**Tracked orchard-spraying robot, fed by hose**

**Who and why**
- Citrus growers on narrow hill terraces still spray by hand lance, standing in the mist.
- An integrator fits each robot to one grower's rows, pump station and radio, and sets the spray on site.
- The pump station stays at the row's end. The robot carries no tank and drags the hose.
- 60 a year. Middle price class: it must pay against hand labour, but a breakdown in spray season costs more than a good part.

**Size and mass**
- At most 800 mm wide, 1.2 m long and 1.2 m high when travelling under branches.
- At most 200 kg.
- Passes over 50 mm stones anywhere under it.

**Driving**
- At least 0.8 m/s.
- Climbs 15 degrees while the hose pulls back with 200 N, and holds there without power.
- Four hours along the rows on one charge, at 70 N average hose pull. The site's chargers are 48 V.
- Can be freed and towed when dead.

**Spraying**
- Highest jet at least 1.3 m above ground.
- Reaches 2.5 m to each side; either side can be shut off alone.
- At least 5 L/min at 20 bar. Works up to 30 bar, tested at 45 bar.
- Spray angle set by hand on site.
- Takes the site's supply hose: 15 mm outside, M14 x 1.5 union.

**Surroundings**
- Mud, stones, rain, washing down and crop-protection mix.
- Branches push with up to 100 N on whatever stands highest.

**Safety and service**
- Emergency stop within reach at the front and from behind.
- Anything that closes under power presses on a hand with less than 150 N.
- Battery and controls come out without opening the spray plumbing.

**Design reasoning**

**What the terrace asks**

I budget 150 kg. The pieces add up to about 174 kg, so the loads below use 174.

- Climbing: I size for 20 degrees. 174 × 9.81 × sin 20° = 584 N, plus 200 N of hose and 144 N of rolling resistance (9% of the load on the ground), is 928 N. At 95.5 mm pitch radius that is 44 N m per sprocket.
- Rearing up: the hose pulls back at about 640 mm height, which gives 128 N m.
- Mast: 100 N at its top, when raised.
- Liquid: 45 bar in every piece that holds pressure.

**Low under branches, high when spraying**

1. *A mast that rises 600 mm out of a rear column.* A fixed arch with its top jet at 1.3 m breaks the 1.2 m travelling height. Stowed, the machine is 1,055 mm high. Raised, the six nozzles stand at 1,220, 1,360 and 1,500 mm, three to a side.
2. *A Tr16x4 screw lifts it.* A belt hoist would need a brake; at about 35% efficiency this screw locks itself. 0.85 N m gives 2π × 0.85 × 0.35 / 0.004 = 467 N, against a mast of 56 N. At 600 rpm it rises at 40 mm/s.
3. *Two dry-running slide guides.* Ball guides need grease, which washing takes out. The branch load puts 100 × 678 / 74 + 100 = 1.0 kN on the upper carriages. Even if the left one takes it all, it is good for 4 kN. The right guide floats, so the bent 3 mm steel spine needs no machining.
4. *The mast is 40 x 40 x 3 aluminium tube.* At its upper screw holes the branch gives 66 N m, about 22 MPa, or 66 at a hole's edge, against a yield of 170.

**Keeping the nose down**

5. *The sprocket stands on the ground at the rear.* The centre of mass is estimated at 350 mm from the rear wall and 298 mm up with the mast raised. The track bears from 130 mm, so at 20 degrees the weight holds the nose down with 1,707 × (0.220 cos 20° − 0.298 sin 20°) = 179 N m, against the hose's 128. With a raised sprocket the first support would be the roller at 270 mm, and the robot would rear at 20 degrees without any hose. A tilt sensor stops the drives at 20 degrees. If the nose rises all the same, two tails of the hull sides catch the machine: they reach 204 mm behind the rear wall, and a 40 mm tube between them keeps them from digging in. They touch after 20 degrees of rearing, so they pass the foot of a 15-degree ramp with 26 mm to spare. On a 15-degree climb the weight then acts 332 mm ahead of them and gives 1,707 × 0.332 = 567 N m, against 105 + 151 = 256 N m from 200 N of hose and a 100 N branch on the raised mast. Twice the machine's weight on one tail bends it most 135 mm ahead of the tube, where it is 107 mm high, to 2 × 1,707 × 135 / (4 × 107² / 6) = 60 MPa.
6. *The 20 kg battery lies low and forward*, against the column's weight.
7. *The front idler is raised.* Its track starts 23 mm above the ground, so it climbs onto stones.

**Driving through mud**

8. *One 500 W gearmotor per track, lying lengthwise.* Motor, brake and encoder are 215 mm long; two end to end need 430 mm, and the hull is 422 mm wide inside. 1.6 N m × 33 × 0.9 = 47.5 N m covers the 44 by 7%, on an estimated rolling resistance; for a short time there are 95.
9. *The sprocket has its own bearings.* Hung on the gearbox, it would sit 140 mm from the gearbox's middle. A flanged aluminium cartridge holds two 6205 bearings 81 mm apart, the outer one inside the sprocket. With the idler at its stop and the motor at its 95 N m peak, the track pulls with 3.1 + 95 / 95.5 = 4.1 kN. The outer bearing takes 1.1 times that, 4.5 kN, against a static rating of 7.8 kN. A 40 x 4 bar ties the hull sides together behind the gearboxes.
10. *A sprung idler.* A rigid one would load track and shaft with every stone. The spring is fitted 26 mm short: 26 × 81 N/mm = 2.1 kN before it gives, and 3.1 kN after 12 mm, at a solid stop. An M16 screw sets the track over 40 mm.
11. *Acetal rollers and idlers* on sealed bearings behind mud shields; the sprocket is 20 mm C45.

**Hose, pressure and mix**

12. *The supply hose is hitched round the column*, so its union carries no drag. The price is the high pull of decision 5.
13. *Two valves in one stainless manifold* feed the sides separately. Two hoses hang in loops of 50 mm radius, twice the least allowed, and follow the mast.
14. *Headers are 20 x 20 x 3 stainless tube.* At 45 bar the flat wall bends to 4.5 × 14² / (2 × 3²) = 49 MPa, plus 11 MPa of pull.
15. *Each nozzle turns on its hollow bolt* between two washers that hold its angle. Notches in a guard strip end its swing.

**Power and stops**

16. *48 V, 40 Ah lithium iron phosphate.* 1,920 Wh × 0.9 / 380 W = 4.5 h; the 380 W is an estimate.
17. *Two stop buttons in series*, on the front slope and on the roof. Either one cuts the coil rail: the contactor opens, the brakes close and the valves shut. A pull handle on the nose frees both brakes by cable, and a tow eye stands low in the middle of the nose.
18. *Every lead to the sealed control box is plugged at its wall*, so the box lifts out. Leads enter the column through grommets and are tied along its left wall.

**Making 60 a year**

- Body, walls and column cover: 1.5 and 2 mm DC01, laser cut, bent and powder coated. Moulds would not pay at 60. Flat facets and open flanges suit the brake.
- Frame: sawn S235 tube and 4 mm hull sides, welded and coated. Threads and seats are masked.
- Track beams: laser-cut 4 mm channels with turned bosses, welded.
- Belly and gearbox pans: 3 mm 5052, welded together.
- Shafts, axles, hubs, bushes, wheels and bearing housings: turned. Bearing seats on shafts and axles are ground. The flats on the cartridge flanges are milled.
- Liquid pieces: 304, sawn, turned or laser cut, then drilled or welded and passivated.
- Bought: tracks, gearmotors, guides, screw, springs, bearings, valves, nozzles, hoses, battery, power units and plugs.

**Assembly and service**

1. Weld frame, beams, spine and headers; coat all but the headers; set the nuts.
2. Hang rollers and sprung idlers in the beams; bolt these to the hull.
3. Place gearmotors, push the cartridges in from outside, fit sprockets, then lay on and tension the tracks.
4. Build lift, mast and headers on the spine; bolt the column upright and add the manifold.
5. Fit belly, deck, rear walls and hood.
6. Fit battery, control box and front panel. They come out again with the hood left on.
7. Fit inlet elbow, column cover, valve group and link hose; test with water.

**Check against the brief**

- Width: met, 718 mm of 800, over the roller axles' ends.
- Length: met, about 1,120 mm of 1,200, over the tails, with the idlers fully forward.
- Travelling height: met, 1,055 mm of 1,200.
- Mass: met on the estimate of 174 kg, of 200 allowed; to be weighed. It is over my own budget.
- 50 mm stones: met. The lowest place is the drive cartridge's 138 mm flange, between hull and track. Fully round, it would reach down to 116.5 − 69 = 47.5 mm and miss by 2.5 mm. A flat at the bottom, 60 mm below the axis and clear of its bolts, leaves 116.5 − 60 = 56.5 mm; a second one at the top lets the same housing fit both sides. There are 58 mm under the two gearbox pans and about 95 mm elsewhere under the belly.
- Speed: met, 91 rpm × 0.6 m = 0.91 m/s, against 0.8.
- 15 degrees with 200 N: torque met by calculation, 38 N m of 47.5; the centre of mass is to be checked. The spring brakes hold 4 × 33 = 132 N m, against 31. Grip isn't shown: it takes (442 + 200) / 1,649 = 0.39 of the load on the ground, to be tested in mud.
- Four hours at 48 V: to be tested.
- Freed and towed: brake handle and tow eye are there; the pull it takes is to be tested.
- Highest jet: met, 1,500 mm for 1,300.
- 2.5 m to each side: to be tested; I expect about 3 m.
- Each side alone: met, one valve to a side.
- Flow: met, six nozzles of 1 L/min at 20 bar, for 5 L/min.
- 30 and 45 bar: to be tested. The solenoid valves have the lowest stated rating, 50 bar.
- Spray angle by hand: met, over 75 to 90 degrees a nozzle.
- Supply hose: met, by its union.
- Mud, washing and mix: to be tested.
- 100 N branch: mast and guides hold by calculation; the spine and its fastenings are to be tested. With 200 N of hose on a 15-degree climb it is missed: the nose lifts.
- Emergency stops: met at the front, about 0.2 m behind the tracks' ends. From behind, the roof button is 534 mm ahead of the tails, beyond the column. That reach must be tried, or a button put on the rear.
- Closing force under 150 N: to be tested; it rests on a motor current limit of 0.8 A. If 467 N takes the bridge's full 3.2 A, 0.8 A gives 117 N, and with the mast's 56 N it is 173 N: the limit must then drop to 0.6 A, for 144 N.
- Battery and controls out: met, from the front; the plumbing stays at the rear.
- Price class: not costed; a sum against hand labour is due before release.

A weak spot I accept: the cartridge flanges are the lowest point, close beside the tracks. Another stays open. The high hose pull uses much of the tipping margin: on a 15-degree climb with the mast up, 200 N of hose and a 100 N branch together give 128 + 165 = 293 N m, against 231 N m from the weight, and would lift the nose. Such climbs need the mast down, where it can't spray, and even then the two give 128 + 106 = 234 N m, against 1,707 × (0.220 cos 15° − 0.278 sin 15°) = 240 N m, too close on an estimated centre of mass. The tails of decision 5 are there to catch the machine before it falls on someone. Once it rests on them they hold it by calculation; that they also stop its swing has to be tested on a slope. The hose must be hitched lower: at the tube between the tails, 131 mm up, it gives 26 N m, and 165 + 26 = 191 N m stays under 231. That isn't in the model yet. The valves open only in the last 50 mm of lift, so the mast cannot spray at half height.

design.py (build123d, millimetres) builds the pieces and their assembly, and ends with product, the parts list, where each made piece names the folder of its shop programs. Its other words: bodies: what moves as one, the first standing still; joins: how the copies of a body hold; joints: a tree, each at 0 in the pose drawn; stops: copies that meet at the end of a range; couples: gears, screws, belts and cables; rolls: how it runs on the floor; springs: their two ends; cables: drawn only; order: each copy with the way it comes from, and how far; show: about six seconds of the product at work; along: threaded on before the wire is fixed; yearly: how many are made in a year; spec: the ratings, loads, sizes and flows of such a product; drives: what moves each axis; tools: tool points with their payload. Part 1 of 5:

FILE: design.py
"""Tankless orchard sprayer on two rubber tracks, with a nozzle mast that rises out of its rear column.

x is to the right, y forward from the rear wall, z up from the ground. The large panels share that origin.
"""

import functools
import math

from build123d import *


SIDES = (-1, 1)  # left, right
X, Y, Z = Vector(1, 0, 0), Vector(0, 1, 0), Vector(0, 0, 1)
CLEAR = {3: 3.4, 4: 4.5, 5: 5.5, 6: 6.6, 8: 9, 10: 11}  # ISO 273 clearance holes
M5_HOLE, M6_HOLE = (5, 13, 4.2, 16), (6, 12, 5, 15)  # blind threads: diameter, depth, core, its depth
CLINCH_HOLE = {4: 5.4, 5: 6.4, 6: 8.7}
LOCK_WASHER_T = 2.5
RIVET_HOLE, RIVET_HEAD = 9, 1.5  # M6 rivet nut
GROMMET_HOLE = 20
EDGE_BREAK = 0.3  # all cut edges of sheet metal are deburred before coating: small pieces are tumbled, the others brushed in the flat
G14, G38, G12 = 13.157, 16.662, 20.955  # ISO 228 pipe threads

# Body: an octagon in section
SKIN, WALL_T = 1.5, 2
ROOF, SHOULDER, WAIST, LOW = 685, 602, 330, 210
ROOF_HALF, FLANK, LOW_HALF = 186, 295, 225
ROOF_END, SHOULDER_END = 410, 630
EAVE, EAVE_HALF, EAVE_SEAL = 20, 180, (6, 16)  # the roof laps over the front panel, on a seal
NOSE, NOSE_TOP = 853, 430
LIP, LIP_TOP = 26, 360  # panel flanges and the fender's lip under the hood
HATCH_HALF, HATCH_FROM, HATCH_TO, HATCH_LAP, HATCH_RIM = 180, 60, 240, 18, 8  # measured down the front slope
TAB_L, TAB_ANGLE = 30, 35  # the hatch's finger tab
SEAL_W, SEAL_T, SEAL_GAP = 10, 12, 8  # soft foam, squeezed by a third
HINGE_X, HINGE_AT, HINGE_RISE, HINGE_HOLES, HINGE_PITCH, LOCK_AT = 120, 36, 9, (-17, 31), 24, 215

# Frame
TUBE, BAR, TUBE_WALL, TUBE_R, BAR_R = 40, 20, 2, 4, 3
FRAME_TOP, FRAME_END, RAIL_X = LOW + TUBE, NOSE - SKIN - RIVET_HEAD, 191
CROSS_Y = (130, 460, FRAME_END - TUBE / 2)
HOOP_Y, HOOP_FOOT, HOOP_KNEE, MID_BAR_Z = (120, ROOF_END - BAR / 2), 186, 350, 480
HOOP_SCREW_Z, DECK_SCREW_X, FRAME_BUSH_HOLE = (390, 570), 110, 13
HULL_T, HULL_IN, HULL_LOW, HULL_FROM, HULL_FLANGE = 4, RAIL_X + TUBE / 2, 103, 55, 35
HULL_KNEE_R, HULL_RELIEF_Y, HULL_RELIEF_W, IDLER_ACCESS = 40, 285, 20, 21
HULL_TIE_Y, HULL_TIE_Z, HULL_TIE_H = 76.5, 128, 40  # flat bar between the belly's rear wall and the gearboxes
SKID_Y, SKID_Z, SKID_D, SKID_WALL, TAIL_R, TAIL_TOP = -180, 131, 40, 3, 24, 205  # the hull sides' tails and the tube between them touch the ground after 20 degrees of rearing
BELLY_T, BELLY_FROM, BELLY_TOP, CHIN = 3, 68, 198, 35
PAN_IN, PAN_LOW, PAN_TO, PAN_END, PAN_TOP = 108, 58, 185, 240, 112  # a pan under each gearbox, close beside its track
BELLY_SCREW_X, BELLY_SCREW_Y, HANGER_IN, HANGER_L, HANGER_Y = 193, (310, 445, 610, 775), 160, 30, 50
TOW_T, TOW_H, TOW_REACH, TOW_HOLE = 6, 32, 34, 16
FENDER_IN, FENDER_SCREWS, FENDER_SCREW_Z = 203, (-360, -170, 170, 360), 346

# Tracks
TRACK_X, TRACK_W, LINKS, TEETH = 290, 120, 32, 10
LUG_H, CARCASS, CORD, RIB_W = 14, 12, 5, 10  # the cords lie CORD above the inner face
HORN_W, HORN_H, HORN_BASE, HORN_TOP, HORN_ROOM = 26, 18, 28, 10, 30  # drive lugs
SPROCKET_Y, SPROCKET_R, IDLER_Y, IDLER_Z, IDLER_R, WHEEL_W = 130, 90.5, 804, 130, 81, 80
ROLLER_R, ROLLER_Y = 45, (270, 395, 520, 645)
SPROCKET_Z, ROLLER_Z = (LUG_H + CARCASS + r for r in (SPROCKET_R, ROLLER_R))  # the sprocket stands on the ground and carries the column
ROLLER_COLLAR, IDLER_COLLAR, ROLLER_SPACER_D, IDLER_SPACER_D, CLIP_GROOVE_D, CLIP_GROOVE_W = 22, 26, 23, 27, 55, 2.15
WHEEL_PRESS, SEAT_PRESS = 0.2, 0.015  # by how much a seat in acetal or aluminium is smaller than its ring
END_FLOAT, SHIELD_GAP, SHIELD_T = 0.3, 0.8, 2  # a wheel's room to swell behind each bearing, and the mud shield in front of it
K6 = 0.008  # bearing journals are ground this much over their nominal size, and drawn without it
BEARINGS = {"6001": (12, 28, 8), "7201": (12, 32, 10), "6203": (17, 40, 12), "6204": (20, 47, 14), "6205": (25, 52, 15)}

# Track beams and tensioners
BEAM_T, BEAM_HALF, BEAM_LOW, BEAM_TOP, BEAM_FROM, BEAM_WEB_END, BEAM_END = 4, 55, 52, 172, 230, 685, 836
BEAM_EAR_Y, CHEEK_TOP, BEAM_EAR_H = 790, 160, 18  # a bolt in an ear over the idler's slot holds the cheeks' nose against side loads
BEAM_BOLTS = [*[(y, z) for y in (332, 645) for z in (124, 152)], (BEAM_EAR_Y, CHEEK_TOP)]
BOSS_D, BOSS_HOLE, BOSS_SPIGOT, BOSS_L = 24, 16, 15.8, TRACK_X - BEAM_HALF - HULL_IN - HULL_T
STUD_END, FLAT_FROM, FLAT_END, AXLE_FLAT, RELIEF_D, RELIEF_W = 69, 50, 54, 7, 9.5, 3  # roller axle: from the track's middle, and from its own axis
CHEEK_ROOM, SPACER_LEAD_IN = 0.4, 0.8  # a roller with its spacers drops into the bent beam with this room on each side; the axle nuts then draw the cheeks onto the spacers
FORK_T, FORK_HALF, FORK_BACK, FORK_NOSE, FORK_LOW, FORK_TOP = 6, 50.5, 94, 12, -18, 30
BUSH_D, BUSH_L, BUSH_HEAD, BUSH_PITCH, SLIDE_BACK, SLIDE_ON = 16, 5.2, 3, 60, 35, 5
TENSION_Z, TENSION_Y, TENSION_T, TENSION_LOW, TENSION_L = 138, 570, 20, 120, 70
SPANNER_WINDOWS, SPANNER_TOP = ((502, 104), (540, 70)), 156  # rear lower corners, at the screw's head and at its lock nut
SPRING_D, SPRING_BORE, SPRING_L, RECOIL, PLUNGER_HEAD, PLUNGER_STEM, PLUNGER_STUD, PLUNGER_RELIEF = 40, 20, 76, 12, 8, 12, 12.5, 7.8
PLUNGER_Y = IDLER_Y - FORK_BACK - SPRING_L - PLUNGER_HEAD

# Track drives, with places along the shaft from the robot's centre plane
HOUSING_IN, HOUSING_L, HOUSING_D, HOUSING_NOSE, FLANGE_D, FLANGE_T, FLANGE_FLAT = 185, 114, 94, 64, 138, 10, 60
FLANGE_PCD, GEAR_PCD, GEAR_W, GEAR_TAP = 116, 80, 70, 18
INNER_BEARING, OUTER_BEARING, SEAL_AT, SLEEVE_D, SLEEVE_BORE, SLEEVE_L = 193, 274, 292, 30, 24.98, 12  # the outer bearing lies inside the sprocket
SHAFT_IN, SHAFT_OUT, SHAFT_D, SHAFT_TAP = 120, 341, 25, 22
KEY_W, KEY_H, KEY_SINK, KEY_L, KEY_AT, KEYWAY_TO = 8, 7, 4, 36, (150, 320.5), 15.8  # DIN 6885 A
KEY_SEAT_W = KEY_W - 0.02  # P9 in the shaft
STAR_T, RIM_WEB, RIM_T, POCKET_ROOT, POCKET_FLOOR, POCKET_MOUTH, MUD_HOLE, MUD_PCD = 20, 11, 6, 60, 18, 30, 22, 141
HUB_L, HUB_D, HUB_BOSS, HUB_FLANGE_D, HUB_FLANGE_T, HUB_PCD, HUB_CAP_L, LABYRINTH = 74, 78, 44, 114, 12, 98, 6, 2
HUB_IN, HUB_FACE, HUB_BOLTS = TRACK_X - STAR_T / 2 - RIM_WEB, STAR_T + 2 * RIM_WEB, TEETH // 2
SLEEVE_AT = OUTER_BEARING + BEARINGS["6205"][2]
GEAR_X = HOUSING_IN - GEAR_W / 2
MOTOR_RISE, MOTOR_FROM, MOTOR_TO, BRAKE_TO, ENCODER_TO = 45, 75, 218, 261, 290  # from the sprocket's axis
MOTOR_LEAD_Y, RELEASE_Y, BRAKE_LEAD_Y, ENCODER_LEAD_Y = 240, 366, 388, 396
MOTOR_LEAD_H, RELEASE_H, BRAKE_LEAD_H, ENCODER_LEAD_H = (MOTOR_RISE + h for h in (67, 60, 50, 37))

# Column
COLUMN_HALF, COLUMN_FACE, COLUMN_REAR, COLUMN_BEVEL, COLUMN_FOOT, COLUMN_TOP = 103, 70, -120, 34, 165, 1050
COVER_FLANGE, COVER_LAP, COLUMN_SCREW_X, COLUMN_SCREW_Z = 124, 26, 115, (258, 440, 660)
ELBOW_SLOT, WING_GAP = 19, (455, 652)  # the cover slides off past the inlet elbow and its hose
SLOT_Z, SLOT_PITCH, SLOT_IN, SLOT_OUT, SLOT_RISE, SLOT_W = 257, 210, 17, 39, 48, 6
SPINE_T, SPINE_HALF, SPINE_FRONT, SPINE_FACE, SPINE_FOOT = 3, COLUMN_HALF - SKIN, 110, 85, 209
SPINE_BOLT_X, SPINE_GROMMET_Y, SPINE_GROMMET_Z = 71, 45, (400, 590)
BRACKET_T, BRACKET_FOOT, BRACKET_LEG, BRACKET_FROM, BRACKET_TO, BRACKET_SCREW_X = 3, 29, 36, 30, 134, 119
STAY_Y, STAY_Z = (46, 78), ROOF + 22
CAP_T, CAP_Z, HEAD_T, HEAD_TOP = 2, COLUMN_TOP + 3, 3, COLUMN_TOP - 3
HEAD_SCREW_Z = 1035  # a little low, clear of the head's bend
COVER_SCREW_Y, HEAD_SCREW_Y, LAP_SCREW_Z, EAR_END, EAR_LOW = (-68, 14), 68, 998, -82, 1022
WINDOW_HALF, WINDOW_FROM, WINDOW_TO = 85, -77, 23  # a finger's 25 clear of nozzles and hollow bolts (ISO 13854)
WIPER_T, WIPER_MARGIN, CAP_SEAL_T = 2, 8, 6

# Lift
STROKE, LEAD = 600, 4
FOOT_T, STANDOFF_L, STANDOFFS = 5, 35, [(s * 78, y) for s in SIDES for y in (-75, 15)]
SCREW_Y, BELT_SPAN, PULLEY_TEETH, BELT_PITCH, BELT_W, PULLEY_Z = 45, 125, 20, 5, 15, 171
LIFT_MOTOR_Y, LIFT_MOTOR_PCD, LIFT_MOTOR_L = SCREW_Y - BELT_SPAN, 47, 150
FOOT_PUCK_D, FOOT_PUCK_H, FOOT_PUCK_PCD, HEAD_PUCK_D, HEAD_PUCK_H, HEAD_PUCK_PCD = 58, 31, 47, 46, 18, 37
GUIDE_X, GUIDE_FROM, GUIDE_L, GUIDE_PITCH, GUIDE_HOLES, GUIDE_H, GUIDE_BOLTS = 45, 250, 760, 60, 13, 28, 26  # size 15 slide guide
PLATE_HALF, PLATE_T, PLATE_Z, PLATE_H, PLATE_R, PLATE_WINDOW, RUNNER_Z = 77, 10, 266, 130, 6, (55, 13, 8), (28, 102)  # window: half sizes, radius
BLOCK_HALF, BLOCK_D, BLOCK_H, BLOCK_R, BLOCK_BORE, BLOCK_SCREW_Z, BLOCK_SCREW_X, MAST_SCREW_X, NUT_PITCH = 26, 50, 40, 3, 24, 28, 18, 11, 24
BUFFER_H, SENSOR_Y, SENSOR_PITCH, SENSOR_SET = 24, 74, 22, 8
SENSOR_Z = (PLATE_Z + PLATE_R, PLATE_Z + PLATE_H - PLATE_R + STROKE)  # where the plate's straight edge ends
MAST, MAST_WALL, MAST_R, MAST_TOP, KEY_HOLE, CAP_SCREW_PITCH, CAP_SCREW_Z = 40, 3, 1, 1046, 11, 18, 1020
WEB_Y = SPINE_FRONT - SPINE_T
PLATE_Y = WEB_Y - GUIDE_H
MAST_Y = PLATE_Y - PLATE_T - BLOCK_D - MAST / 2
BLOCK_Z = (PLATE_Z, PLATE_Z + PLATE_H - BLOCK_H)
HEAD_PUCK_Z = HEAD_TOP - HEAD_T - HEAD_PUCK_H

# Headers, nozzles and manifold
HEADER, HEADER_WALL, HEADER_R, HEADER_X, HEADER_FROM, HEADER_TO, HEADER_FOOT = 20, 3, 2, 32, 440, 918, 14
NOZZLE_Z, NOZZLE_REACH, BANJO_W, RUNG_Z, RUNG_T, RUNG_H = (620, 760, 900), 28, 18, (520, 830), 3, 30
SEAT_D, SEAT_RISE, SEAT_HOLE, SEAT_L = 17, 2, 13.5, 10  # nozzle bosses
NOZZLE_SWING = ((-30, 45), (-45, 45), (-45, 30))  # down and up, so far as a 65 degree fan clears the column and the cap
NECK_D, GUARD_T, GUARD_H, GUARD_LAP, GUARD_END = 12, 2, SEAT_RISE + BANJO_W + 2, 6, 33
HEADER_REAR = MAST_Y - MAST / 2 - RIVET_HEAD
HEADER_Y = HEADER_REAR + HEADER / 2
STRAP_T, MANIFOLD_D, MANIFOLD_Y, MANIFOLD_Z, VALVE_X, GALLERY_D, GALLERY_L = 3, 30, -69, 640, 58, 15, 150
MANIFOLD_LOW, MANIFOLD_TOP, OUTLET_Z, STRAP_SCREW_Z = -37, 22, -26.5, (-24, 14)  # from the gallery
MANIFOLD_HALF = SPINE_HALF - SPINE_T - STRAP_T
INLET_TAP, OUTLET_D, OUTLET_TAP, OUTLET_REACH, TAIL_L, MAST_HOSE_D = 14, 11.8, 10, 25, 26, 9.6
CAVITY_MOUTH, CAVITY_TAP, CAVITY_D, CAVITY_L, LEAD_IN_D, LAND_D, LAND_TO, NOSE_RING_AT = 18.6, 13, 14.5, 30.5, 14, 12, 41.5, 37  # valve cavity, from the top face

# Valve group on the rear wall
BULKHEAD_X, TEE_Z, BULKHEAD_D, BULKHEAD_H, BULKHEAD_THREAD = 200, 563, 50, 12, 33
ELBOW_Y, TEE_SHIFT, TEE_ARM, PIPE_DEEP = -24, 53, 22, 11
TEE_X, TEE_Y = BULKHEAD_X + TEE_SHIFT, ELBOW_Y - TEE_SHIFT
NIPPLE_HEX, COCK_L, COCK_H, COCK_REACH, STRAINER_L, FERRULE_L = 4, 50, 38, 80, 30, 44
COCK_Z = TEE_Z + TEE_ARM + NIPPLE_HEX + COCK_L / 2
SUPPLY_RISE, SUPPLY_TAIL, SUPPLY_WAY = 12, 42, Vector(-1, 4, 0).normalized()
LINK_D, LINK_X, LINK_LOW, INLET_DROP, RED_D = 20, 121, 402, 20, 15

# Battery and electrics
TRAY_T, TRAY_Z, BATTERY_HALF, BATTERY_L, BATTERY_H, PAD_T, PAD_GAP, PAD_Y = 2, 108, 160, 320, 200, 8, 5.5, 140
BATTERY_Y = (CROSS_Y[1] + CROSS_Y[2]) / 2
BATTERY_TOP = TRAY_Z + TRAY_T + BATTERY_H
DECK_T, DECK_HALF, DECK_Z = 3, 168, FRAME_TOP + RIVET_HEAD
DECK_TOP = DECK_Z + DECK_T
DECK_GROMMET_Y = (MOTOR_LEAD_Y, RELEASE_Y, (BRAKE_LEAD_Y + ENCODER_LEAD_Y) / 2)
BRIDGE_T, BRIDGE_HALF, BRIDGE_SPAN = 2, 125, 332
BRIDGE_TOP = BATTERY_TOP + PAD_GAP + BRIDGE_T
PARTITION_T, PARTITION_Y, PARTITION_HALF, PARTITION_H, PARTITION_SCREWS = 1, 146, 150, 330, [(x, 161) for x in (-120, 0, 120)]
DRIVER_AT, DRIVER_HOLES = (0, 255), [(x, y) for x in (-75, 75) for y in (-62, 62)]
CONTACTOR_AT, CONTACTOR_HOLES = (-48, 385), [(0, -38), (0, 38)]
CONVERTER_AT, CONVERTER_HOLES = (48, 385), [(0, -42), (0, 42)]
FUSE_AT, FUSE_HOLES = (-112, 385), [(0, -42), (0, 42)]
MOUNT_H, MOUNTS = 15, [(x, y) for x in (-100, 100) for y in (-70, 70)]
BOX_Y, BOX_W, BOX_L, BOX_H, BOX_WALL, LID_H, POST_H = 650, 260, 180, 78, 3, 14, 8
BOX_Z = BRIDGE_TOP + MOUNT_H
LID_SCREWS = [(x, y) for x in (-120, 120) for y in (-80, 80)]
BOARD_W, BOARD_L, BOARD_T, BOARD_SHIFT, BOARD_HOLES = 220, 110, 1.6, 10, [(x, y) for x in (-104, -40, 40, 104) for y in (-26, 49)]
BOARD_Z = BOX_Z + BOX_WALL + POST_H
PORTS = ("lift", "low limit", "high limit", "left valve", "right valve", "left brake", "contactor", "CAN", "24 V", "right brake", "pressure", "stop", "roof stop")
POWER_PORTS = ("24 V", "stop", "roof stop")
SIGNAL_PORTS = tuple(name for name in PORTS if name not in POWER_PORTS)
PORT_PITCH, PORT_ROWS, PLUG_Y, COAX_AT = 16, (38, 62), -40, (-63, 50)
SOCKET_FLANGE, SOCKET_TAIL, SOCKET_THREAD, PLUG_L, COAX_PLUG_L = 4, 19, 8, 40, 24
RADIO_X, TILT_X, MODULE_Y, INNER_PLUG_Y = 60, -56, -68, -12
TIE_H, TIE_MOUNTS = 4.5, [(22, 285), (50, 340), (45, 675), (40, 810), (40, 910), (18, 770)]  # inside the spine's left wall
STOP_AT, ROOF_STOP_AT, ANTENNA_AT = (245, 115), (100, 330), (245, 225)
ISOLATOR_X, CHARGE_X, RELEASE_X, NOSE_FITTING_Z, RELEASE_DEEP, RELEASE_PULL = -170, 145, 215, 370, 70, 15


def at(point, z_dir=Z, x_dir=None):
    """The place whose z axis is z_dir."""
    return Plane(Vector(point), x_dir=x_dir, z_dir=z_dir).location


def outward(s, x, y, z):
    """A place on side s, with its z axis outward and its x axis to the rear."""
    return at((s * x, y, z), s * X, -Y)


def circle_of(pcd, count, start=0):
    return [(pcd / 2 * math.cos(math.radians(start + k * 360 / count)), pcd / 2 * math.sin(math.radians(start + k * 360 / count))) for k in range(count)]


def inset(depth):
    """Flank, shoulder height, roof half width and roof height of the body's section, depth under its skin."""
    slope = math.atan2(ROOF - SHOULDER, FLANK - ROOF_HALF)
    return FLANK - depth, SHOULDER - depth * math.tan(math.pi / 4 - slope / 2), ROOF_HALF - depth * math.tan(slope / 2), ROOF - depth


def port_x(name):
    return (PORTS.index(name) - (len(PORTS) - 1) / 2) * PORT_PITCH


def port_z(name):
    return BOX_Z + PORT_ROWS[PORTS.index(name) % 2]


IN_FLANK, IN_SHOULDER, IN_ROOF_HALF, IN_ROOF = inset(SKIN)
HOOP_X, HOOP_SHOULDER, HOOP_ROOF_HALF, HOOP_TOP = inset(SKIN + RIVET_HEAD + BAR / 2)
HOOP = [(HOOP_FOOT, FRAME_TOP), (HOOP_X, HOOP_KNEE), (HOOP_X, HOOP_SHOULDER), (HOOP_ROOF_HALF, HOOP_TOP), (-HOOP_ROOF_HALF, HOOP_TOP), (-HOOP_X, HOOP_SHOULDER)]
SPINE_BOLT_Z = (LOW + TUBE / 2, MID_BAR_Z, HOOP_TOP)
SLOPE = at((0, SHOULDER_END, IN_SHOULDER), (0, IN_SHOULDER - NOSE_TOP, NOSE - SHOULDER_END), X)  # the lower front slope; its y runs downhill
HATCH = SLOPE * Pos(0, 0, SEAL_GAP)
HULL_OUT, BELLY_HALF, HANGER_Z = HULL_IN + HULL_T, HULL_IN - 0.5, LOW - RIVET_HEAD - BELLY_T
FENDER_KNEE = LOW_HALF + (IN_FLANK - LOW_HALF) * TUBE / (WAIST - LOW)
TEE = at((TEE_X, TEE_Y, TEE_Z), Z, (-1, 1, 0))
COCK = at((TEE_X, TEE_Y, COCK_Z), (-1, -1, 0), -Z)
BOX = Pos(0, BOX_Y, BOX_Z)
FLANK_CLINCH = {"wall": [(15, 400), (15, 580)], "fender": [((WALL_T + FRAME_END) / 2 + y, FENDER_SCREW_Z) for y in FENDER_SCREWS],
                "front": [(p.Y, p.Z) for p in ((SLOPE * Pos(0, v, -15)).position for v in (50, 220))] + [(NOSE - 15, 390)]}
DECK_UNITS = [(at_[0] + x, at_[1] + y) for at_, holes in ((DRIVER_AT, DRIVER_HOLES), (CONTACTOR_AT, CONTACTOR_HOLES), (CONVERTER_AT, CONVERTER_HOLES), (FUSE_AT, FUSE_HOLES)) for x, y in holes]
GUIDE_Z = [GUIDE_FROM + GUIDE_L / 2 + (k - (GUIDE_HOLES - 1) / 2) * GUIDE_PITCH for k in range(GUIDE_HOLES)]
CAP_SCREWS = [(MAST_Y + s * CAP_SCREW_PITCH / 2, CAP_SCREW_Z) for s in SIDES]
RUNNER_BOLTS = [(s * GUIDE_X + a * GUIDE_BOLTS / 2, z + b * GUIDE_BOLTS / 2) for s in SIDES for z in RUNNER_Z for a in SIDES for b in SIDES]
NUT_BOLTS = [(a * NUT_PITCH / 2, b * NUT_PITCH / 2) for a in SIDES for b in SIDES]


# ---------------------------------------------------------------- features


def turned(*corners, mode=Mode.ADD):
    """Revolves a section of (r, z) corners about z; a third number is that corner's chamfer."""
    points = []
    for before, corner, after in zip(corners[-1:] + corners[:-1], corners, corners[1:] + corners[:1]):
        here = Vector(corner[:2])
        points += [here + (Vector(other[:2]) - here).normalized() * corner[2] for other in (before, after)] if len(corner) > 2 else [here]
    with BuildSketch(Plane.XZ) as section:
        Polygon(*[(p.X, p.Y) for p in points], align=None)
    revolve(section.sketch, Axis.Z, mode=mode)


def rod(d, start, end, mode=Mode.ADD, sides=0):
    """A round of diameter d from point to point, or a prism of d across its flats."""
    start, end = (Vector(0, 0, p) if isinstance(p, (int, float)) else Vector(p) for p in (start, end))
    with BuildSketch(Plane(start, z_dir=end - start)) as section:
        RegularPolygon(d / 2, sides, major_radius=False) if sides else Circle(d / 2)
    extrude(section.sketch, (end - start).length, mode=mode)


def bore(d, start, end, sides=0):
    rod(d, start, end, Mode.SUBTRACT, sides)


def blind_hole(mouth, way, d, depth, core, core_depth):
    """A thread of diameter d, with its core drilled on to the drill's point."""
    with BuildPart(mode=Mode.PRIVATE) as hole:
        turned((0, 0), (d / 2, 0), (d / 2, depth), (core / 2, depth), (core / 2, core_depth), (0, core_depth + 0.3 * core))
    add(at(mouth, way) * hole.part, mode=Mode.SUBTRACT)


def block(x, y, z, radius=0, mode=Mode.ADD):
    """A box over three (from, to) spans, with its upright edges rounded."""
    with BuildSketch(Plane.XY.offset(z[0])) as plan:
        with Locations((sum(x) / 2, sum(y) / 2)):
            RectangleRounded(x[1] - x[0], y[1] - y[0], radius) if radius else Rectangle(x[1] - x[0], y[1] - y[0])
    extrude(plan.sketch, z[1] - z[0], mode=mode)


def holes(d, places, depth=8):
    """Holes along the z axes of these places, through what lies within depth of them."""
    with Locations(*places):
        Hole(d / 2, depth)


def mirrored(half):
    """An outline that is symmetric in x, from its right half."""
    return [*half, *[(-p[0], *p[1:]) for p in reversed(half)]]


def across(profile, half):
    """The walls of a (y, z) profile that runs from x = -half to half."""
    return [[(-half, *a), (half, *a), (half, *b), (-half, *b)] for a, b in zip(profile, profile[1:])]


def along(profile, start, end):
    """The walls of an (x, z) profile that runs from y = start to end."""
    return [[(a[0], start, a[1]), (a[0], end, a[1]), (b[0], end, b[1]), (b[0], start, b[1])] for a, b in zip(profile, profile[1:])]


def upright(profile, low, top):
    """The walls of an (x, y) profile that runs from z = low to top."""
    return [[(*a, low), (*a, top), (*b, top), (*b, low)] for a, b in zip(profile, profile[1:])]


def flange(a, b, toward, length, short=(0, 0)):
    """A wall on the edge from a to b, that stops short of its ends."""
    a, b, toward = Vector(a), Vector(b), Vector(toward)
    run = (b - a).normalized()
    a, b, out = a + run * short[0], b - run * short[1], (toward - run * toward.dot(run)).normalized() * length
    return [a, b, b + out, a + out]


def sheet_metal(t, facing, *walls):
    """Bent sheet from the corners of its walls on one face; the first wall's face looks toward facing.
    Walls that share an edge are joined by a bend with an inside radius of t."""
    walls = [[Vector(p) for p in wall] for wall in walls]
    edges = lambda wall: list(zip(wall, wall[1:] + wall[:1]))
    normal = lambda wall: sum((a.cross(b) for a, b in edges(wall)), Vector()).normalized()
    if normal(walls[0]).dot(Vector(facing)) < 0:
        walls[0].reverse()

    def shared(one, other):
        for i, (a, b) in enumerate(edges(one)):
            run = (b - a).normalized()
            for j, (c, d) in enumerate(edges(other)):
                low, high = sorted(((c - a).dot(run), (d - a).dot(run)))
                if (c - a).cross(run).length + (d - a).cross(run).length < 1e-4 and min(high, (b - a).length) - max(low, 0) > t:
                    return i, j, (d - c).dot(run) > 0

    done, bends, setback = [0], [], {}
    for one in done:
        for other in range(len(walls)):
            if other not in done and (edge := shared(walls[one], walls[other])):
                if edge[2]:
                    walls[other].reverse()
                i, j, _ = shared(walls[one], walls[other])
                (a, b), n, m = edges(walls[one])[i], normal(walls[one]), normal(walls[other])
                convex = n.cross(m).dot(b - a) > 0
                setback[one, i] = setback[other, j] = (2 * t if convex else t) * math.tan(math.radians(n.get_angle(m)) / 2)
                bends.append((one, i, other, j, convex))
                done.append(other)
    flats = []
    for k, wall in enumerate(walls):
        inward = [normal(wall).cross((b - a).normalized()) for a, b in edges(wall)]
        flats.append([])
        for i, corner in enumerate(wall):
            u, v, p, q = inward[i - 1], inward[i], setback.get((k, (i - 1) % len(wall)), 0), setback.get((k, i), 0)
            c = u.dot(v)
            flats[k].append(corner + (u * (p - q * c) + v * (q - p * c)) / (1 - c * c))
    parts = [Solid.extrude(Face(Wire.make_polygon(flat)), normal(wall) * -t) for flat, wall in zip(flats, walls)]
    for one, i, other, j, convex in bends:
        (a, b), (c, d), n, m = edges(flats[one])[i], edges(flats[other])[j], normal(walls[one]), normal(walls[other])
        run = (b - a).normalized()
        p, q = a + run * max(0, (d - a).dot(run)), a + run * min((b - a).length, (c - a).dot(run))
        parts.append(Solid.revolve(Face(Wire.make_polygon([p, q, q - n * t, p - n * t])), n.get_angle(m), Axis(p + n * (-2 * t if convex else t), n.cross(m))))
    add(parts[0].fuse(*parts[1:]))


def square_tube(size, wall, radius, length, mitres=(0, 0)):
    """Tube along x from 0 to length; a mitre of m degrees moves the cut by tan(m) x z."""
    with BuildSketch(Plane.YZ.offset(-size)) as section:
        RectangleRounded(size, size, radius)
        RectangleRounded(size - 2 * wall, size - 2 * wall, radius - wall, mode=Mode.SUBTRACT) if radius > wall else Rectangle(size - 2 * wall, size - 2 * wall, mode=Mode.SUBTRACT)
    extrude(section.sketch, length + 2 * size)
    for x, mitre, keep in zip((0, length), mitres, (Keep.TOP, Keep.BOTTOM)):
        split(bisect_by=Plane((x, 0, 0), z_dir=(1, 0, -math.tan(math.radians(mitre)))), keep=keep)


# ---------------------------------------------------------------- frame


def make_frame_rail():
    with BuildPart() as rail:
        square_tube(TUBE, TUBE_WALL, TUBE_R, FRAME_END - WALL_T)
        holes(RIVET_HOLE, [Pos(HANGER_Y - WALL_T, 0, -TUBE / 2)])
    return rail.part


CROSS_HALF = RAIL_X - TUBE / 2


def make_cross_tube():
    with BuildPart() as tube:
        square_tube(TUBE, TUBE_WALL, TUBE_R, 2 * CROSS_HALF)
        for d, y in ((FRAME_BUSH_HOLE, -TUBE / 2), (RIVET_HOLE, TUBE / 2)):
            holes(d, [at((CROSS_HALF + s * SPINE_BOLT_X, y, 0), Y) for s in SIDES])
        holes(RIVET_HOLE, [Pos(CROSS_HALF + s * DECK_SCREW_X, 0, TUBE / 2) for s in SIDES])
    return tube.part


def hoop_bar(k):
    """Length and mitres of the hoop's bar k, counted from its foot. The bar's z points into the hoop's outside."""
    heading = [math.degrees(math.atan2(b[1] - a[1], b[0] - a[0])) for a, b in zip(HOOP, HOOP[1:])]
    turn = [(b - a) % 360 for a, b in zip(heading, heading[1:])]
    return math.dist(HOOP[k], HOOP[k + 1]), (-turn[k - 1] / 2 if k else 90 - heading[0], turn[k] / 2)


def hoop_place(k, s, y):
    (x0, z0), (x1, z1) = HOOP[k], HOOP[k + 1]
    return at((s * x0, y, z0), (s * (z1 - z0), 0, x0 - x1), (s * (x1 - x0), 0, z1 - z0))


def make_hoop_strut():
    with BuildPart() as bar:
        square_tube(BAR, TUBE_WALL, BAR_R, *hoop_bar(0))
    return bar.part


def make_hoop_upright():
    with BuildPart() as bar:
        square_tube(BAR, TUBE_WALL, BAR_R, *hoop_bar(1))
        holes(RIVET_HOLE, [Pos(z - HOOP_KNEE, 0, BAR / 2) for z in HOOP_SCREW_Z])
    return bar.part


def make_hoop_shoulder():
    with BuildPart() as bar:
        square_tube(BAR, TUBE_WALL, BAR_R, *hoop_bar(2))
    return bar.part


def make_hoop_top():
    with BuildPart() as bar:
        square_tube(BAR, TUBE_WALL, BAR_R, *hoop_bar(3))
        holes(FRAME_BUSH_HOLE, [at((HOOP_ROOF_HALF + s * SPINE_BOLT_X, 0, 0), Y) for s in SIDES], BAR)
        holes(RIVET_HOLE, [Pos(HOOP_ROOF_HALF + s * BRACKET_SCREW_X, 0, BAR / 2) for s in SIDES])
    return bar.part


MID_HALF = HOOP_X - BAR / 2


def make_hoop_tie():
    with BuildPart() as bar:
        square_tube(BAR, TUBE_WALL, BAR_R, 2 * MID_HALF)
        holes(FRAME_BUSH_HOLE, [at((MID_HALF + s * SPINE_BOLT_X, 0, 0), Y) for s in SIDES], BAR)
    return bar.part


def make_frame_bush():
    r = FRAME_BUSH_HOLE / 2 - 0.1
    with BuildPart() as bush:
        turned((4, 0), (r, 0, 1.5), (r, BAR, 1.5), (4, BAR))  # tapped M8; the chamfers take the weld, which is dressed flush
    return bush.part


def make_right_hull_side():
    """The flange starts well ahead of the drive housing, where the plate bends less, at a round relief."""
    knee, bend = (PAN_END + 5, HULL_LOW), HULL_LOW + 2 * HULL_T
    slit = [(HULL_RELIEF_Y - HULL_T, HULL_LOW), (HULL_RELIEF_Y, bend + HULL_T), (HULL_RELIEF_Y, HULL_LOW)]
    tail = [(HULL_FROM, TAIL_TOP), (SKID_Y - TAIL_R, SKID_Z + TAIL_R), (SKID_Y - TAIL_R, SKID_Z - SKID_D / 2)]  # catches the machine if it rears
    outline = [(HULL_FROM, PAN_LOW), (PAN_TO + 5, PAN_LOW), knee, *slit, (FRAME_END - CHIN, HULL_LOW), (FRAME_END, HULL_LOW + CHIN), (FRAME_END, FRAME_TOP), (HULL_FROM, FRAME_TOP), *tail]
    corners = [(HULL_OUT, *p) for p in outline]
    with BuildPart() as side:
        sheet_metal(HULL_T, X, corners, flange(*corners[5:7], -X, HULL_FLANGE, (0, 5)))
        for corner, radius in ((knee, HULL_KNEE_R), (tail[0], 10), (tail[1], TAIL_R), (tail[2], TAIL_R)):
            fillet(side.edges().filter_by(Axis.X).sort_by_distance((HULL_OUT, *corner))[0], radius)
        with BuildSketch(Plane.YZ.offset(HULL_OUT)):
            SlotCenterPoint((HULL_RELIEF_Y, HULL_LOW), (HULL_RELIEF_Y, bend), HULL_RELIEF_W)
        extrude(amount=-HULL_FLANGE, mode=Mode.SUBTRACT)
        holes(IDLER_ACCESS, [outward(1, HULL_OUT, IDLER_Y, IDLER_Z)])  # the inner idler bolt comes out here, with the beam left on
        holes(HOUSING_D + 0.4, [outward(1, HULL_OUT, SPROCKET_Y, SPROCKET_Z)])
        holes(CLEAR[10], PLACES["Housing washer"] + PLACES["Beam bolt"], FLANGE_T + HULL_T + 1)
        holes(CLEAR[8], PLACES["Belly screw"])
    return side.part


def make_left_hull_side():
    right = make_right_hull_side()
    with BuildPart() as side:
        add(right)
        mirror(about=Plane.YZ, mode=Mode.REPLACE)
    return side.part


def make_hull_tie():
    """Joins the hull's sides behind the gearboxes, against the pull and weight on the overhung sprockets."""
    with BuildPart() as tie:
        Box(2 * HULL_IN, HULL_T, HULL_TIE_H)
    return tie.part


def make_skid_bar():
    """Joins the tails of the hull's sides, and keeps them from digging in when they catch the machine."""
    with BuildPart() as bar:
        rod(SKID_D, X * -HULL_IN, X * HULL_IN)
        bore(SKID_D - 2 * SKID_WALL, X * -HULL_IN, X * HULL_IN)
    return bar.part


def make_fender():
    half = (FRAME_END - WALL_T) / 2
    with BuildPart() as fender:
        sheet_metal(SKIN, -Z, *along([(FENDER_IN, FRAME_TOP), (FENDER_KNEE, FRAME_TOP), (IN_FLANK, WAIST), (IN_FLANK, LIP_TOP)], -half, half))
        holes(CLINCH_HOLE[6], [outward(1, IN_FLANK, y, FENDER_SCREW_Z) for y in FENDER_SCREWS], 3)
    return fender.part


def make_belly_plate():
    low = HULL_LOW - BELLY_T
    rear = [(x, BELLY_FROM, z) for x, z in mirrored([(PAN_IN, low), (PAN_IN, PAN_TOP), (BELLY_HALF, PAN_TOP), (BELLY_HALF, HANGER_Z), (HANGER_IN, HANGER_Z), (HANGER_IN, BELLY_TOP)])]
    hangers = [flange((s * HANGER_IN, BELLY_FROM, HANGER_Z), (s * BELLY_HALF, BELLY_FROM, HANGER_Z), -Y, HANGER_L) for s in SIDES]
    floor = [(*p, low) for p in mirrored([(PAN_IN, BELLY_FROM), (PAN_IN, PAN_END), (BELLY_HALF, PAN_END), (BELLY_HALF, FRAME_END - CHIN)])]
    with BuildPart() as belly:
        sheet_metal(BELLY_T, -Y, rear, floor, *hangers, *across([(FRAME_END - CHIN, low), (FRAME_END, low + CHIN), (FRAME_END, LOW - 1)], BELLY_HALF))
        holes(CLEAR[8], PLACES["Belly screw"])
        holes(CLEAR[6], PLACES["Hanger screw"])
        holes(10, [Pos(0, 470, low)])  # drain
    return belly.part


def gearbox_pan(s):
    """Floor, rear wall, ramp and inner wall; the hull's side closes the fourth. Its corner reliefs drain it."""
    low, top, wall, edge, relief = PAN_LOW, HULL_LOW - BELLY_T, PAN_IN - BELLY_T, PAN_IN + 0.5, 8
    on_ramp = lambda z: (PAN_TO + (PAN_END - PAN_TO) * (z - low) / (top - low), z)
    step, root = low + relief, wall + relief
    floor = [(wall, BELLY_FROM, low), (BELLY_HALF, BELLY_FROM, low), (BELLY_HALF, PAN_TO, low), (wall, PAN_TO, low)]
    rear = [(x, BELLY_FROM, z) for x, z in ((root, low), (BELLY_HALF, low), (BELLY_HALF, PAN_TOP), (edge, PAN_TOP), (edge, step), (root, step))]
    ramp = [(x, *on_ramp(z)) for x, z in ((root, low), (BELLY_HALF, low), (BELLY_HALF, top), (edge, top), (edge, step), (root, step))]
    inner = [(wall, *p) for p in ((BELLY_FROM + relief, low), (PAN_TO - relief, low), (PAN_TO - relief, step), on_ramp(step), on_ramp(top), (BELLY_FROM, top), (BELLY_FROM, step), (BELLY_FROM + relief, step))]
    sheet_metal(BELLY_T, -Z, *[[(s * x, y, z) for x, y, z in corners] for corners in (floor, rear, ramp, inner)])


def make_left_gearbox_pan():
    with BuildPart() as pan:
        gearbox_pan(-1)
    return pan.part


def make_right_gearbox_pan():
    with BuildPart() as pan:
        gearbox_pan(1)
    return pan.part


def make_tow_eye():
    with BuildPart() as eye:
        with BuildSketch():
            Rectangle(TOW_REACH, TOW_H, align=(Align.MIN, Align.CENTER))
            with Locations((TOW_REACH, 0)):
                Circle(TOW_H / 2)
                Circle(TOW_HOLE / 2, mode=Mode.SUBTRACT)
        extrude(amount=TOW_T)
    return eye.part


def make_battery_tray():
    half, side, top = (CROSS_Y[2] - CROSS_Y[1] - TUBE) / 2, BATTERY_HALF + TRAY_T + 3, LOW + TUBE / 2 - TRAY_Z
    corners = [(side, -half, 0), (side, half, 0), (-side, half, 0), (-side, -half, 0)]
    with BuildPart() as tray:
        sheet_metal(TRAY_T, -Z, corners, *[flange(corners[k - 1], corners[k], Z, top, (6, 6)) for k in (0, 2)],
                    *[flange(corners[k - 1], corners[k], Z, 30, short) for k in (1, 3) for short in ((6, half + 30), (half + 30, 6))])  # parted for the beam bolts' driver
        holes(100, [Pos(x, y, 0) for x in (-75, 75) for y in (-75, 75)], 4)
        holes(70, [at((x, s * half, 56), Y) for x in (-100, 0, 100) for s in SIDES], 4)
    return tray.part


# ---------------------------------------------------------------- running gear


def make_track_beam():
    ear = [(BEAM_EAR_Y + y, CHEEK_TOP + z) for y, z in ((-BOSS_D / 2 - BEAM_EAR_H, 0), (-BOSS_D / 2, BEAM_EAR_H), (BOSS_D / 2, BEAM_EAR_H))]
    cheek = [(BEAM_FROM, BEAM_TOP), (BEAM_WEB_END + 10, BEAM_TOP), (BEAM_WEB_END + 10, CHEEK_TOP), *ear, (BEAM_END, 145), (BEAM_END, 115), (BEAM_END - 15, 100),
             (BEAM_WEB_END + 50, 100), (BEAM_WEB_END, BEAM_LOW), (BEAM_FROM, BEAM_LOW)]
    with BuildPart() as beam:
        sheet_metal(BEAM_T, Z, *along([(-BEAM_HALF, BEAM_TOP), (BEAM_HALF, BEAM_TOP)], BEAM_FROM, BEAM_WEB_END), *[[(s * BEAM_HALF, *p) for p in cheek] for s in SIDES])
        with BuildSketch(Plane.YZ):
            for y in ROLLER_Y:  # the axles drop in from below
                with Locations((y, ROLLER_Z + AXLE_FLAT - 20)):
                    RectangleRounded(BEARINGS["6203"][0] + 0.3, 40, 2)
            with Locations((IDLER_Y - (BUSH_PITCH + SLIDE_BACK - SLIDE_ON) / 2, IDLER_Z)):
                SlotCenterToCenter(BUSH_PITCH + SLIDE_BACK + SLIDE_ON - 0.3, BUSH_D + 0.3)
            with Locations(*BEAM_BOLTS):
                Circle(BOSS_HOLE / 2)
            with Locations(*[(y, 126) for y in (280, 392, 464)]):  # mud falls out here
                RectangleRounded(56, 52, 15)
            for y, z in SPANNER_WINDOWS:
                with Locations((y, z)):
                    RectangleRounded(TENSION_Y - y, SPANNER_TOP - z, 6, align=Align.MIN)
        extrude(amount=BEAM_HALF, both=True, mode=Mode.SUBTRACT)
        with BuildSketch(Plane.XY.offset(BEAM_TOP)):
            with Locations(*[(0, y) for y in (290, 380, 470)]):
                Circle(30)
        extrude(amount=-BEAM_T, mode=Mode.SUBTRACT)
    return beam.part


def make_beam_boss():
    with BuildPart() as boss:
        turned((5, -BOSS_L), (BOSS_D / 2, -BOSS_L, 0.5), (BOSS_D / 2, 0), (BOSS_SPIGOT / 2, 0), (BOSS_SPIGOT / 2, BEAM_T - 0.5, 0.5), (5, BEAM_T - 0.5))  # tapped M10
    return boss.part


def make_tension_block():
    half, top = BEAM_HALF - BEAM_T - 0.2, BEAM_TOP - BEAM_T - TENSION_Z
    with BuildPart() as plate:
        with BuildSketch():
            Polygon(*mirrored([(half, TENSION_LOW - TENSION_Z), (half, top - 5), (half - 5, top)]), align=None)
            Circle(8, mode=Mode.SUBTRACT)  # tapped M16
        extrude(amount=TENSION_T)
    return plate.part


def wheel_section(radius, bearing):
    """An acetal wheel with a groove for the track's drive lugs and a bearing seat in each face."""
    _, outside, width = BEARINGS[bearing]
    seat, shoulder = (outside - WHEEL_PRESS) / 2, WHEEL_W / 2 - width - END_FLOAT
    half = [(outside / 2 - 3, shoulder), (seat, shoulder), (seat, WHEEL_W / 2, 0.8), (radius, WHEEL_W / 2, 2),
            (radius, HORN_ROOM / 2), (radius - HORN_H - 2, HORN_ROOM / 2)]
    return [*half, *[(p[0], -p[1], *p[2:]) for p in reversed(half)]]


def make_roller():
    with BuildPart() as roller:
        turned(*wheel_section(ROLLER_R, "6203"))
    return roller.part


def make_idler():
    with BuildPart() as idler:
        turned(*wheel_section(IDLER_R, "6204"))
    return idler.part


def make_roller_axle():
    seat, _, width = BEARINGS["6203"]
    collar = WHEEL_W / 2 - width
    with BuildPart() as axle:
        turned((0, 0), (ROLLER_COLLAR / 2, 0), (ROLLER_COLLAR / 2, collar), (seat / 2, collar), (seat / 2, FLAT_END, 0.6), (RELIEF_D / 2, FLAT_END),
               (RELIEF_D / 2, FLAT_END + RELIEF_W), (6, FLAT_END + RELIEF_W), (6, STUD_END, 1.2), (0, STUD_END))  # M12 ends
        block((-seat, seat), (-seat, -AXLE_FLAT), (FLAT_FROM, FLAT_END), mode=Mode.SUBTRACT)  # the flat bears in the beam's slot; its shoulder stays clear of the cheek
        mirror(about=Plane.XY)
    return axle.part


def make_idler_axle():
    seat, _, width = BEARINGS["6204"]
    collar, end = WHEEL_W / 2 - width, FORK_HALF - FORK_T - 0.1
    with BuildPart() as axle:
        turned((0, 0), (IDLER_COLLAR / 2, 0), (IDLER_COLLAR / 2, collar), (seat / 2, collar), (seat / 2, end, 0.6), (0, end))
        blind_hole((0, 0, end), -Z, 10, SHAFT_TAP, 8.5, SHAFT_TAP + 5)
        mirror(about=Plane.XY)
    return axle.part


def sleeve(inside, outside, length):
    turned((inside / 2, 0, 0.3), (outside / 2, 0, 0.3), (outside / 2, length, 0.3), (inside / 2, length, 0.3))


def shielded_spacer(bearing, d, length, lead_in=0.3):
    """Clamps the inner ring; its disc keeps mud off the bearing's seal."""
    r, rim = BEARINGS[bearing][0] / 2 + 0.05, BEARINGS[bearing][1] / 2 + 1
    turned((r, 0, 0.3), (d / 2, 0), (d / 2, SHIELD_GAP), (rim, SHIELD_GAP), (rim, SHIELD_GAP + SHIELD_T), (d / 2, SHIELD_GAP + SHIELD_T), (d / 2, length, lead_in), (r, length, 0.3))


def make_roller_spacer():
    with BuildPart() as spacer:
        shielded_spacer("6203", ROLLER_SPACER_D, BEAM_HALF - BEAM_T - CHEEK_ROOM - WHEEL_W / 2, SPACER_LEAD_IN)
    return spacer.part


def make_idler_spacer():
    with BuildPart() as spacer:
        shielded_spacer("6204", IDLER_SPACER_D, FORK_HALF - FORK_T - WHEEL_W / 2)
    return spacer.part


def make_idler_fork():
    with BuildPart() as fork:
        sheet_metal(FORK_T, X, *upright(mirrored([(FORK_HALF, FORK_NOSE), (FORK_HALF, -FORK_BACK)]), FORK_LOW, FORK_TOP))
        holes(10.5, [at((0, 0, 0), X)], FORK_HALF + 1)
        holes(6, [at((0, -BUSH_PITCH, 0), X)], FORK_HALF + 1)  # tapped M6
        holes(PLUNGER_STEM + 0.5, [at((0, -FORK_BACK, TENSION_Z - IDLER_Z), Y)])
    return fork.part


PLUNGER_STOP, PLUNGER_NUT = PLUNGER_HEAD + SPRING_L - RECOIL, PLUNGER_HEAD + SPRING_L + FORK_T


def make_recoil_plunger():
    """Holds the recoil spring preloaded against the fork's back; its shoulder stops the fork before the spring is solid."""
    head, guide, stem, end = SPRING_D / 2 + 1, SPRING_BORE / 2 - 0.25, PLUNGER_STEM / 2, PLUNGER_NUT + PLUNGER_STUD
    with BuildPart() as plunger:
        turned((0, 0), (head, 0, 0.5), (head, PLUNGER_HEAD), (guide, PLUNGER_HEAD), (guide, PLUNGER_STOP), (stem, PLUNGER_STOP), (stem, PLUNGER_NUT),
               (PLUNGER_RELIEF / 2, PLUNGER_NUT), (PLUNGER_RELIEF / 2, PLUNGER_NUT + 2), (5, PLUNGER_NUT + 2), (5, end, 1), (2.3, end), (0, end - 4))  # M10 end with a centre hole
    return plunger.part


def slide_bush(bolt):
    r = bolt / 2 + 0.1
    turned((r, 0), (BUSH_D / 2, 0, 0.4), (BUSH_D / 2, BUSH_L), (13, BUSH_L), (13, BUSH_L + BUSH_HEAD, 0.5), (r, BUSH_L + BUSH_HEAD))


def make_guide_bush():
    with BuildPart() as bush:
        slide_bush(10)
    return bush.part


def make_fork_bush():
    with BuildPart() as bush:
        slide_bush(6)
    return bush.part

def make_drive_housing():
    """The outer bearing is held between a shoulder and a circlip; the inner one floats."""
    seat, width = (BEARINGS["6205"][1] - SEAT_PRESS) / 2, BEARINGS["6205"][2]
    face, inner, outer, clip = (x - HOUSING_IN for x in (HULL_OUT, INNER_BEARING + width + 1, OUTER_BEARING, SLEEVE_AT))
    with BuildPart() as housing:
        turned((seat, 0, 0.8), (HOUSING_D / 2, 0, 1), (HOUSING_D / 2, face), (FLANGE_D / 2, face), (FLANGE_D / 2, face + FLANGE_T, 1), (HOUSING_NOSE / 2, face + FLANGE_T), (HOUSING_NOSE / 2, HOUSING_L, 1),
               (seat, HOUSING_L, 0.8), (seat, clip + CLIP_GROOVE_W), (CLIP_GROOVE_D / 2, clip + CLIP_GROOVE_W), (CLIP_GROOVE_D / 2, clip), (seat, clip),  # DIN 472 groove
               (seat, outer), (23.5, outer), (23.5, inner), (seat, inner))
        holes(CLEAR[10], [Pos(*p, face) for p in circle_of(FLANGE_PCD, 4, 45)], FLANGE_T)
        holes(CLEAR[8], [Pos(*p, 0) for p in circle_of(GEAR_PCD, 4)], HOUSING_L)
        block((-FLANGE_D, FLANGE_D), (-FLANGE_FLAT, FLANGE_FLAT), (-1, HOUSING_L + 1), mode=Mode.INTERSECT)  # flats for ground clearance: one lies at the bottom on either side
    return housing.part


def make_half_shaft():
    length, r = SHAFT_OUT - SHAFT_IN, SHAFT_D / 2
    start, end = INNER_BEARING + BEARINGS["6205"][2] - SHAFT_IN, OUTER_BEARING - SHAFT_IN
    with BuildPart() as shaft:
        turned((0, 4), (2.3, 0), (r, 0, 1), (r, start), (r + 3, start), (r + 3, end), (r, end), (r, length, 1), (0, length))  # with a centre hole
        with BuildSketch(Plane.YZ.offset(r - KEY_SINK)):
            with Locations(*[(0, x - SHAFT_IN) for x in KEY_AT]):
                SlotOverall(KEY_L, KEY_SEAT_W, rotation=90)
        extrude(amount=KEY_H, mode=Mode.SUBTRACT)
        blind_hole((0, 0, length), -Z, 10, SHAFT_TAP, 8.5, SHAFT_TAP + 5)
    return shaft.part


def make_seal_sleeve():
    """The seal's track: hardened, plunge ground and pressed on."""
    with BuildPart() as ring:
        sleeve(SLEEVE_BORE, SLEEVE_D, SLEEVE_L)
    return ring.part


HUB_RECESS = SLEEVE_AT + SLEEVE_L - HUB_IN


def make_sprocket_hub():
    """Its skirt reaches back over the housing's nose, as a labyrinth in front of the seal."""
    r, skirt, seat, back = SHAFT_D / 2 + 0.01, HOUSING_NOSE / 2 + LABYRINTH, HUB_D / 2 - 0.04, HUB_FACE + HUB_FLANGE_T
    with BuildPart() as hub:
        turned((skirt, 0, 0.5), (seat, 0, 1), (seat, HUB_FACE), (HUB_FLANGE_D / 2, HUB_FACE), (HUB_FLANGE_D / 2, back, 0.5), (HUB_BOSS / 2, back), (HUB_BOSS / 2, HUB_L, 1), (r, HUB_L, 0.5),
               (r, HUB_RECESS, 0.5), (skirt, HUB_RECESS))
        block((0, KEYWAY_TO), (-KEY_W / 2, KEY_W / 2), (0, HUB_L), mode=Mode.SUBTRACT)
        holes(8, [Pos(*p, HUB_FACE) for p in circle_of(HUB_PCD, HUB_BOLTS)], HUB_FLANGE_T)  # tapped M8
    return hub.part


def make_sprocket():
    """The pockets clear a drive lug all the way in and out, and leave room for mud under it."""
    with BuildPart() as star:
        with BuildSketch() as outline:
            Circle(SPROCKET_R)
            with PolarLocations(0, TEETH):
                Polygon((POCKET_ROOT, -POCKET_FLOOR / 2), (SPROCKET_R, -POCKET_MOUTH / 2), (SPROCKET_R, POCKET_MOUTH / 2), (POCKET_ROOT, POCKET_FLOOR / 2), align=None, mode=Mode.SUBTRACT)
            fillet([v for v in outline.vertices() if math.hypot(v.X, v.Y) > SPROCKET_R - 1], 2)
            fillet([v for v in outline.vertices() if math.hypot(v.X, v.Y) < POCKET_ROOT + 2], 6)
            Circle(HUB_D / 2 + 0.15, mode=Mode.SUBTRACT)
            with PolarLocations(HUB_PCD / 2, HUB_BOLTS):
                Circle(CLEAR[8] / 2, mode=Mode.SUBTRACT)
        extrude(amount=STAR_T)
    return star.part


def make_sprocket_rim():
    step, width, boss, inside = (HORN_ROOM - STAR_T) / 2, (WHEEL_W - STAR_T) / 2, HUB_FLANGE_D / 2, SPROCKET_R - RIM_T
    with BuildPart() as rim:
        turned((HUB_D / 2, 0, 0.5), (boss, 0), (boss, step), (SPROCKET_R, step, 1), (SPROCKET_R, width, 1), (inside, width, 0.5), (inside, RIM_WEB), (HUB_D / 2, RIM_WEB, 0.5))
        holes(CLEAR[8], [Pos(*p, 0) for p in circle_of(HUB_PCD, HUB_BOLTS)], RIM_WEB)
        holes(MUD_HOLE, [Pos(*p, 0) for p in circle_of(MUD_PCD, TEETH)], RIM_WEB)  # each drive lug pushes its pocket's mud out through these
    return rim.part


def make_hub_cap():
    with BuildPart() as cap:
        turned((5.25, 0), (HUB_BOSS / 2, 0), (HUB_BOSS / 2, HUB_CAP_L, 2), (5.25, HUB_CAP_L))
    return cap.part


# ---------------------------------------------------------------- panels


def make_hood():
    notch = [(SPINE_FACE + 1, SPINE_FRONT + 2), (COLUMN_HALF + 0.5, SPINE_FRONT + SPINE_FACE + 2.5 - COLUMN_HALF), (COLUMN_HALF + 0.5, 0)]
    roof = [(*p, ROOF) for p in mirrored([*notch, (ROOF_HALF, 0), (ROOF_HALF, ROOF_END), (EAVE_HALF, ROOF_END), (EAVE_HALF, ROOF_END + EAVE)])]
    shoulders = [[(s * ROOF_HALF, 0, ROOF), (s * FLANK, 0, SHOULDER), (s * FLANK, SHOULDER_END, SHOULDER), (s * ROOF_HALF, ROOF_END, ROOF)] for s in SIDES]
    flanks = [[(s * FLANK, *p) for p in ((0, SHOULDER), (0, WAIST), (NOSE, WAIST), (NOSE, NOSE_TOP), (SHOULDER_END, SHOULDER))] for s in SIDES]
    with BuildPart() as hood:
        sheet_metal(SKIN, Z, roof, *shoulders, *flanks)
        holes(CLEAR[6], PLACES["Hood screw"] + PLACES["Panel screw"] + PLACES["Bracket screw"])
        holes(22.3, [ROOF_STOP])
    return hood.part
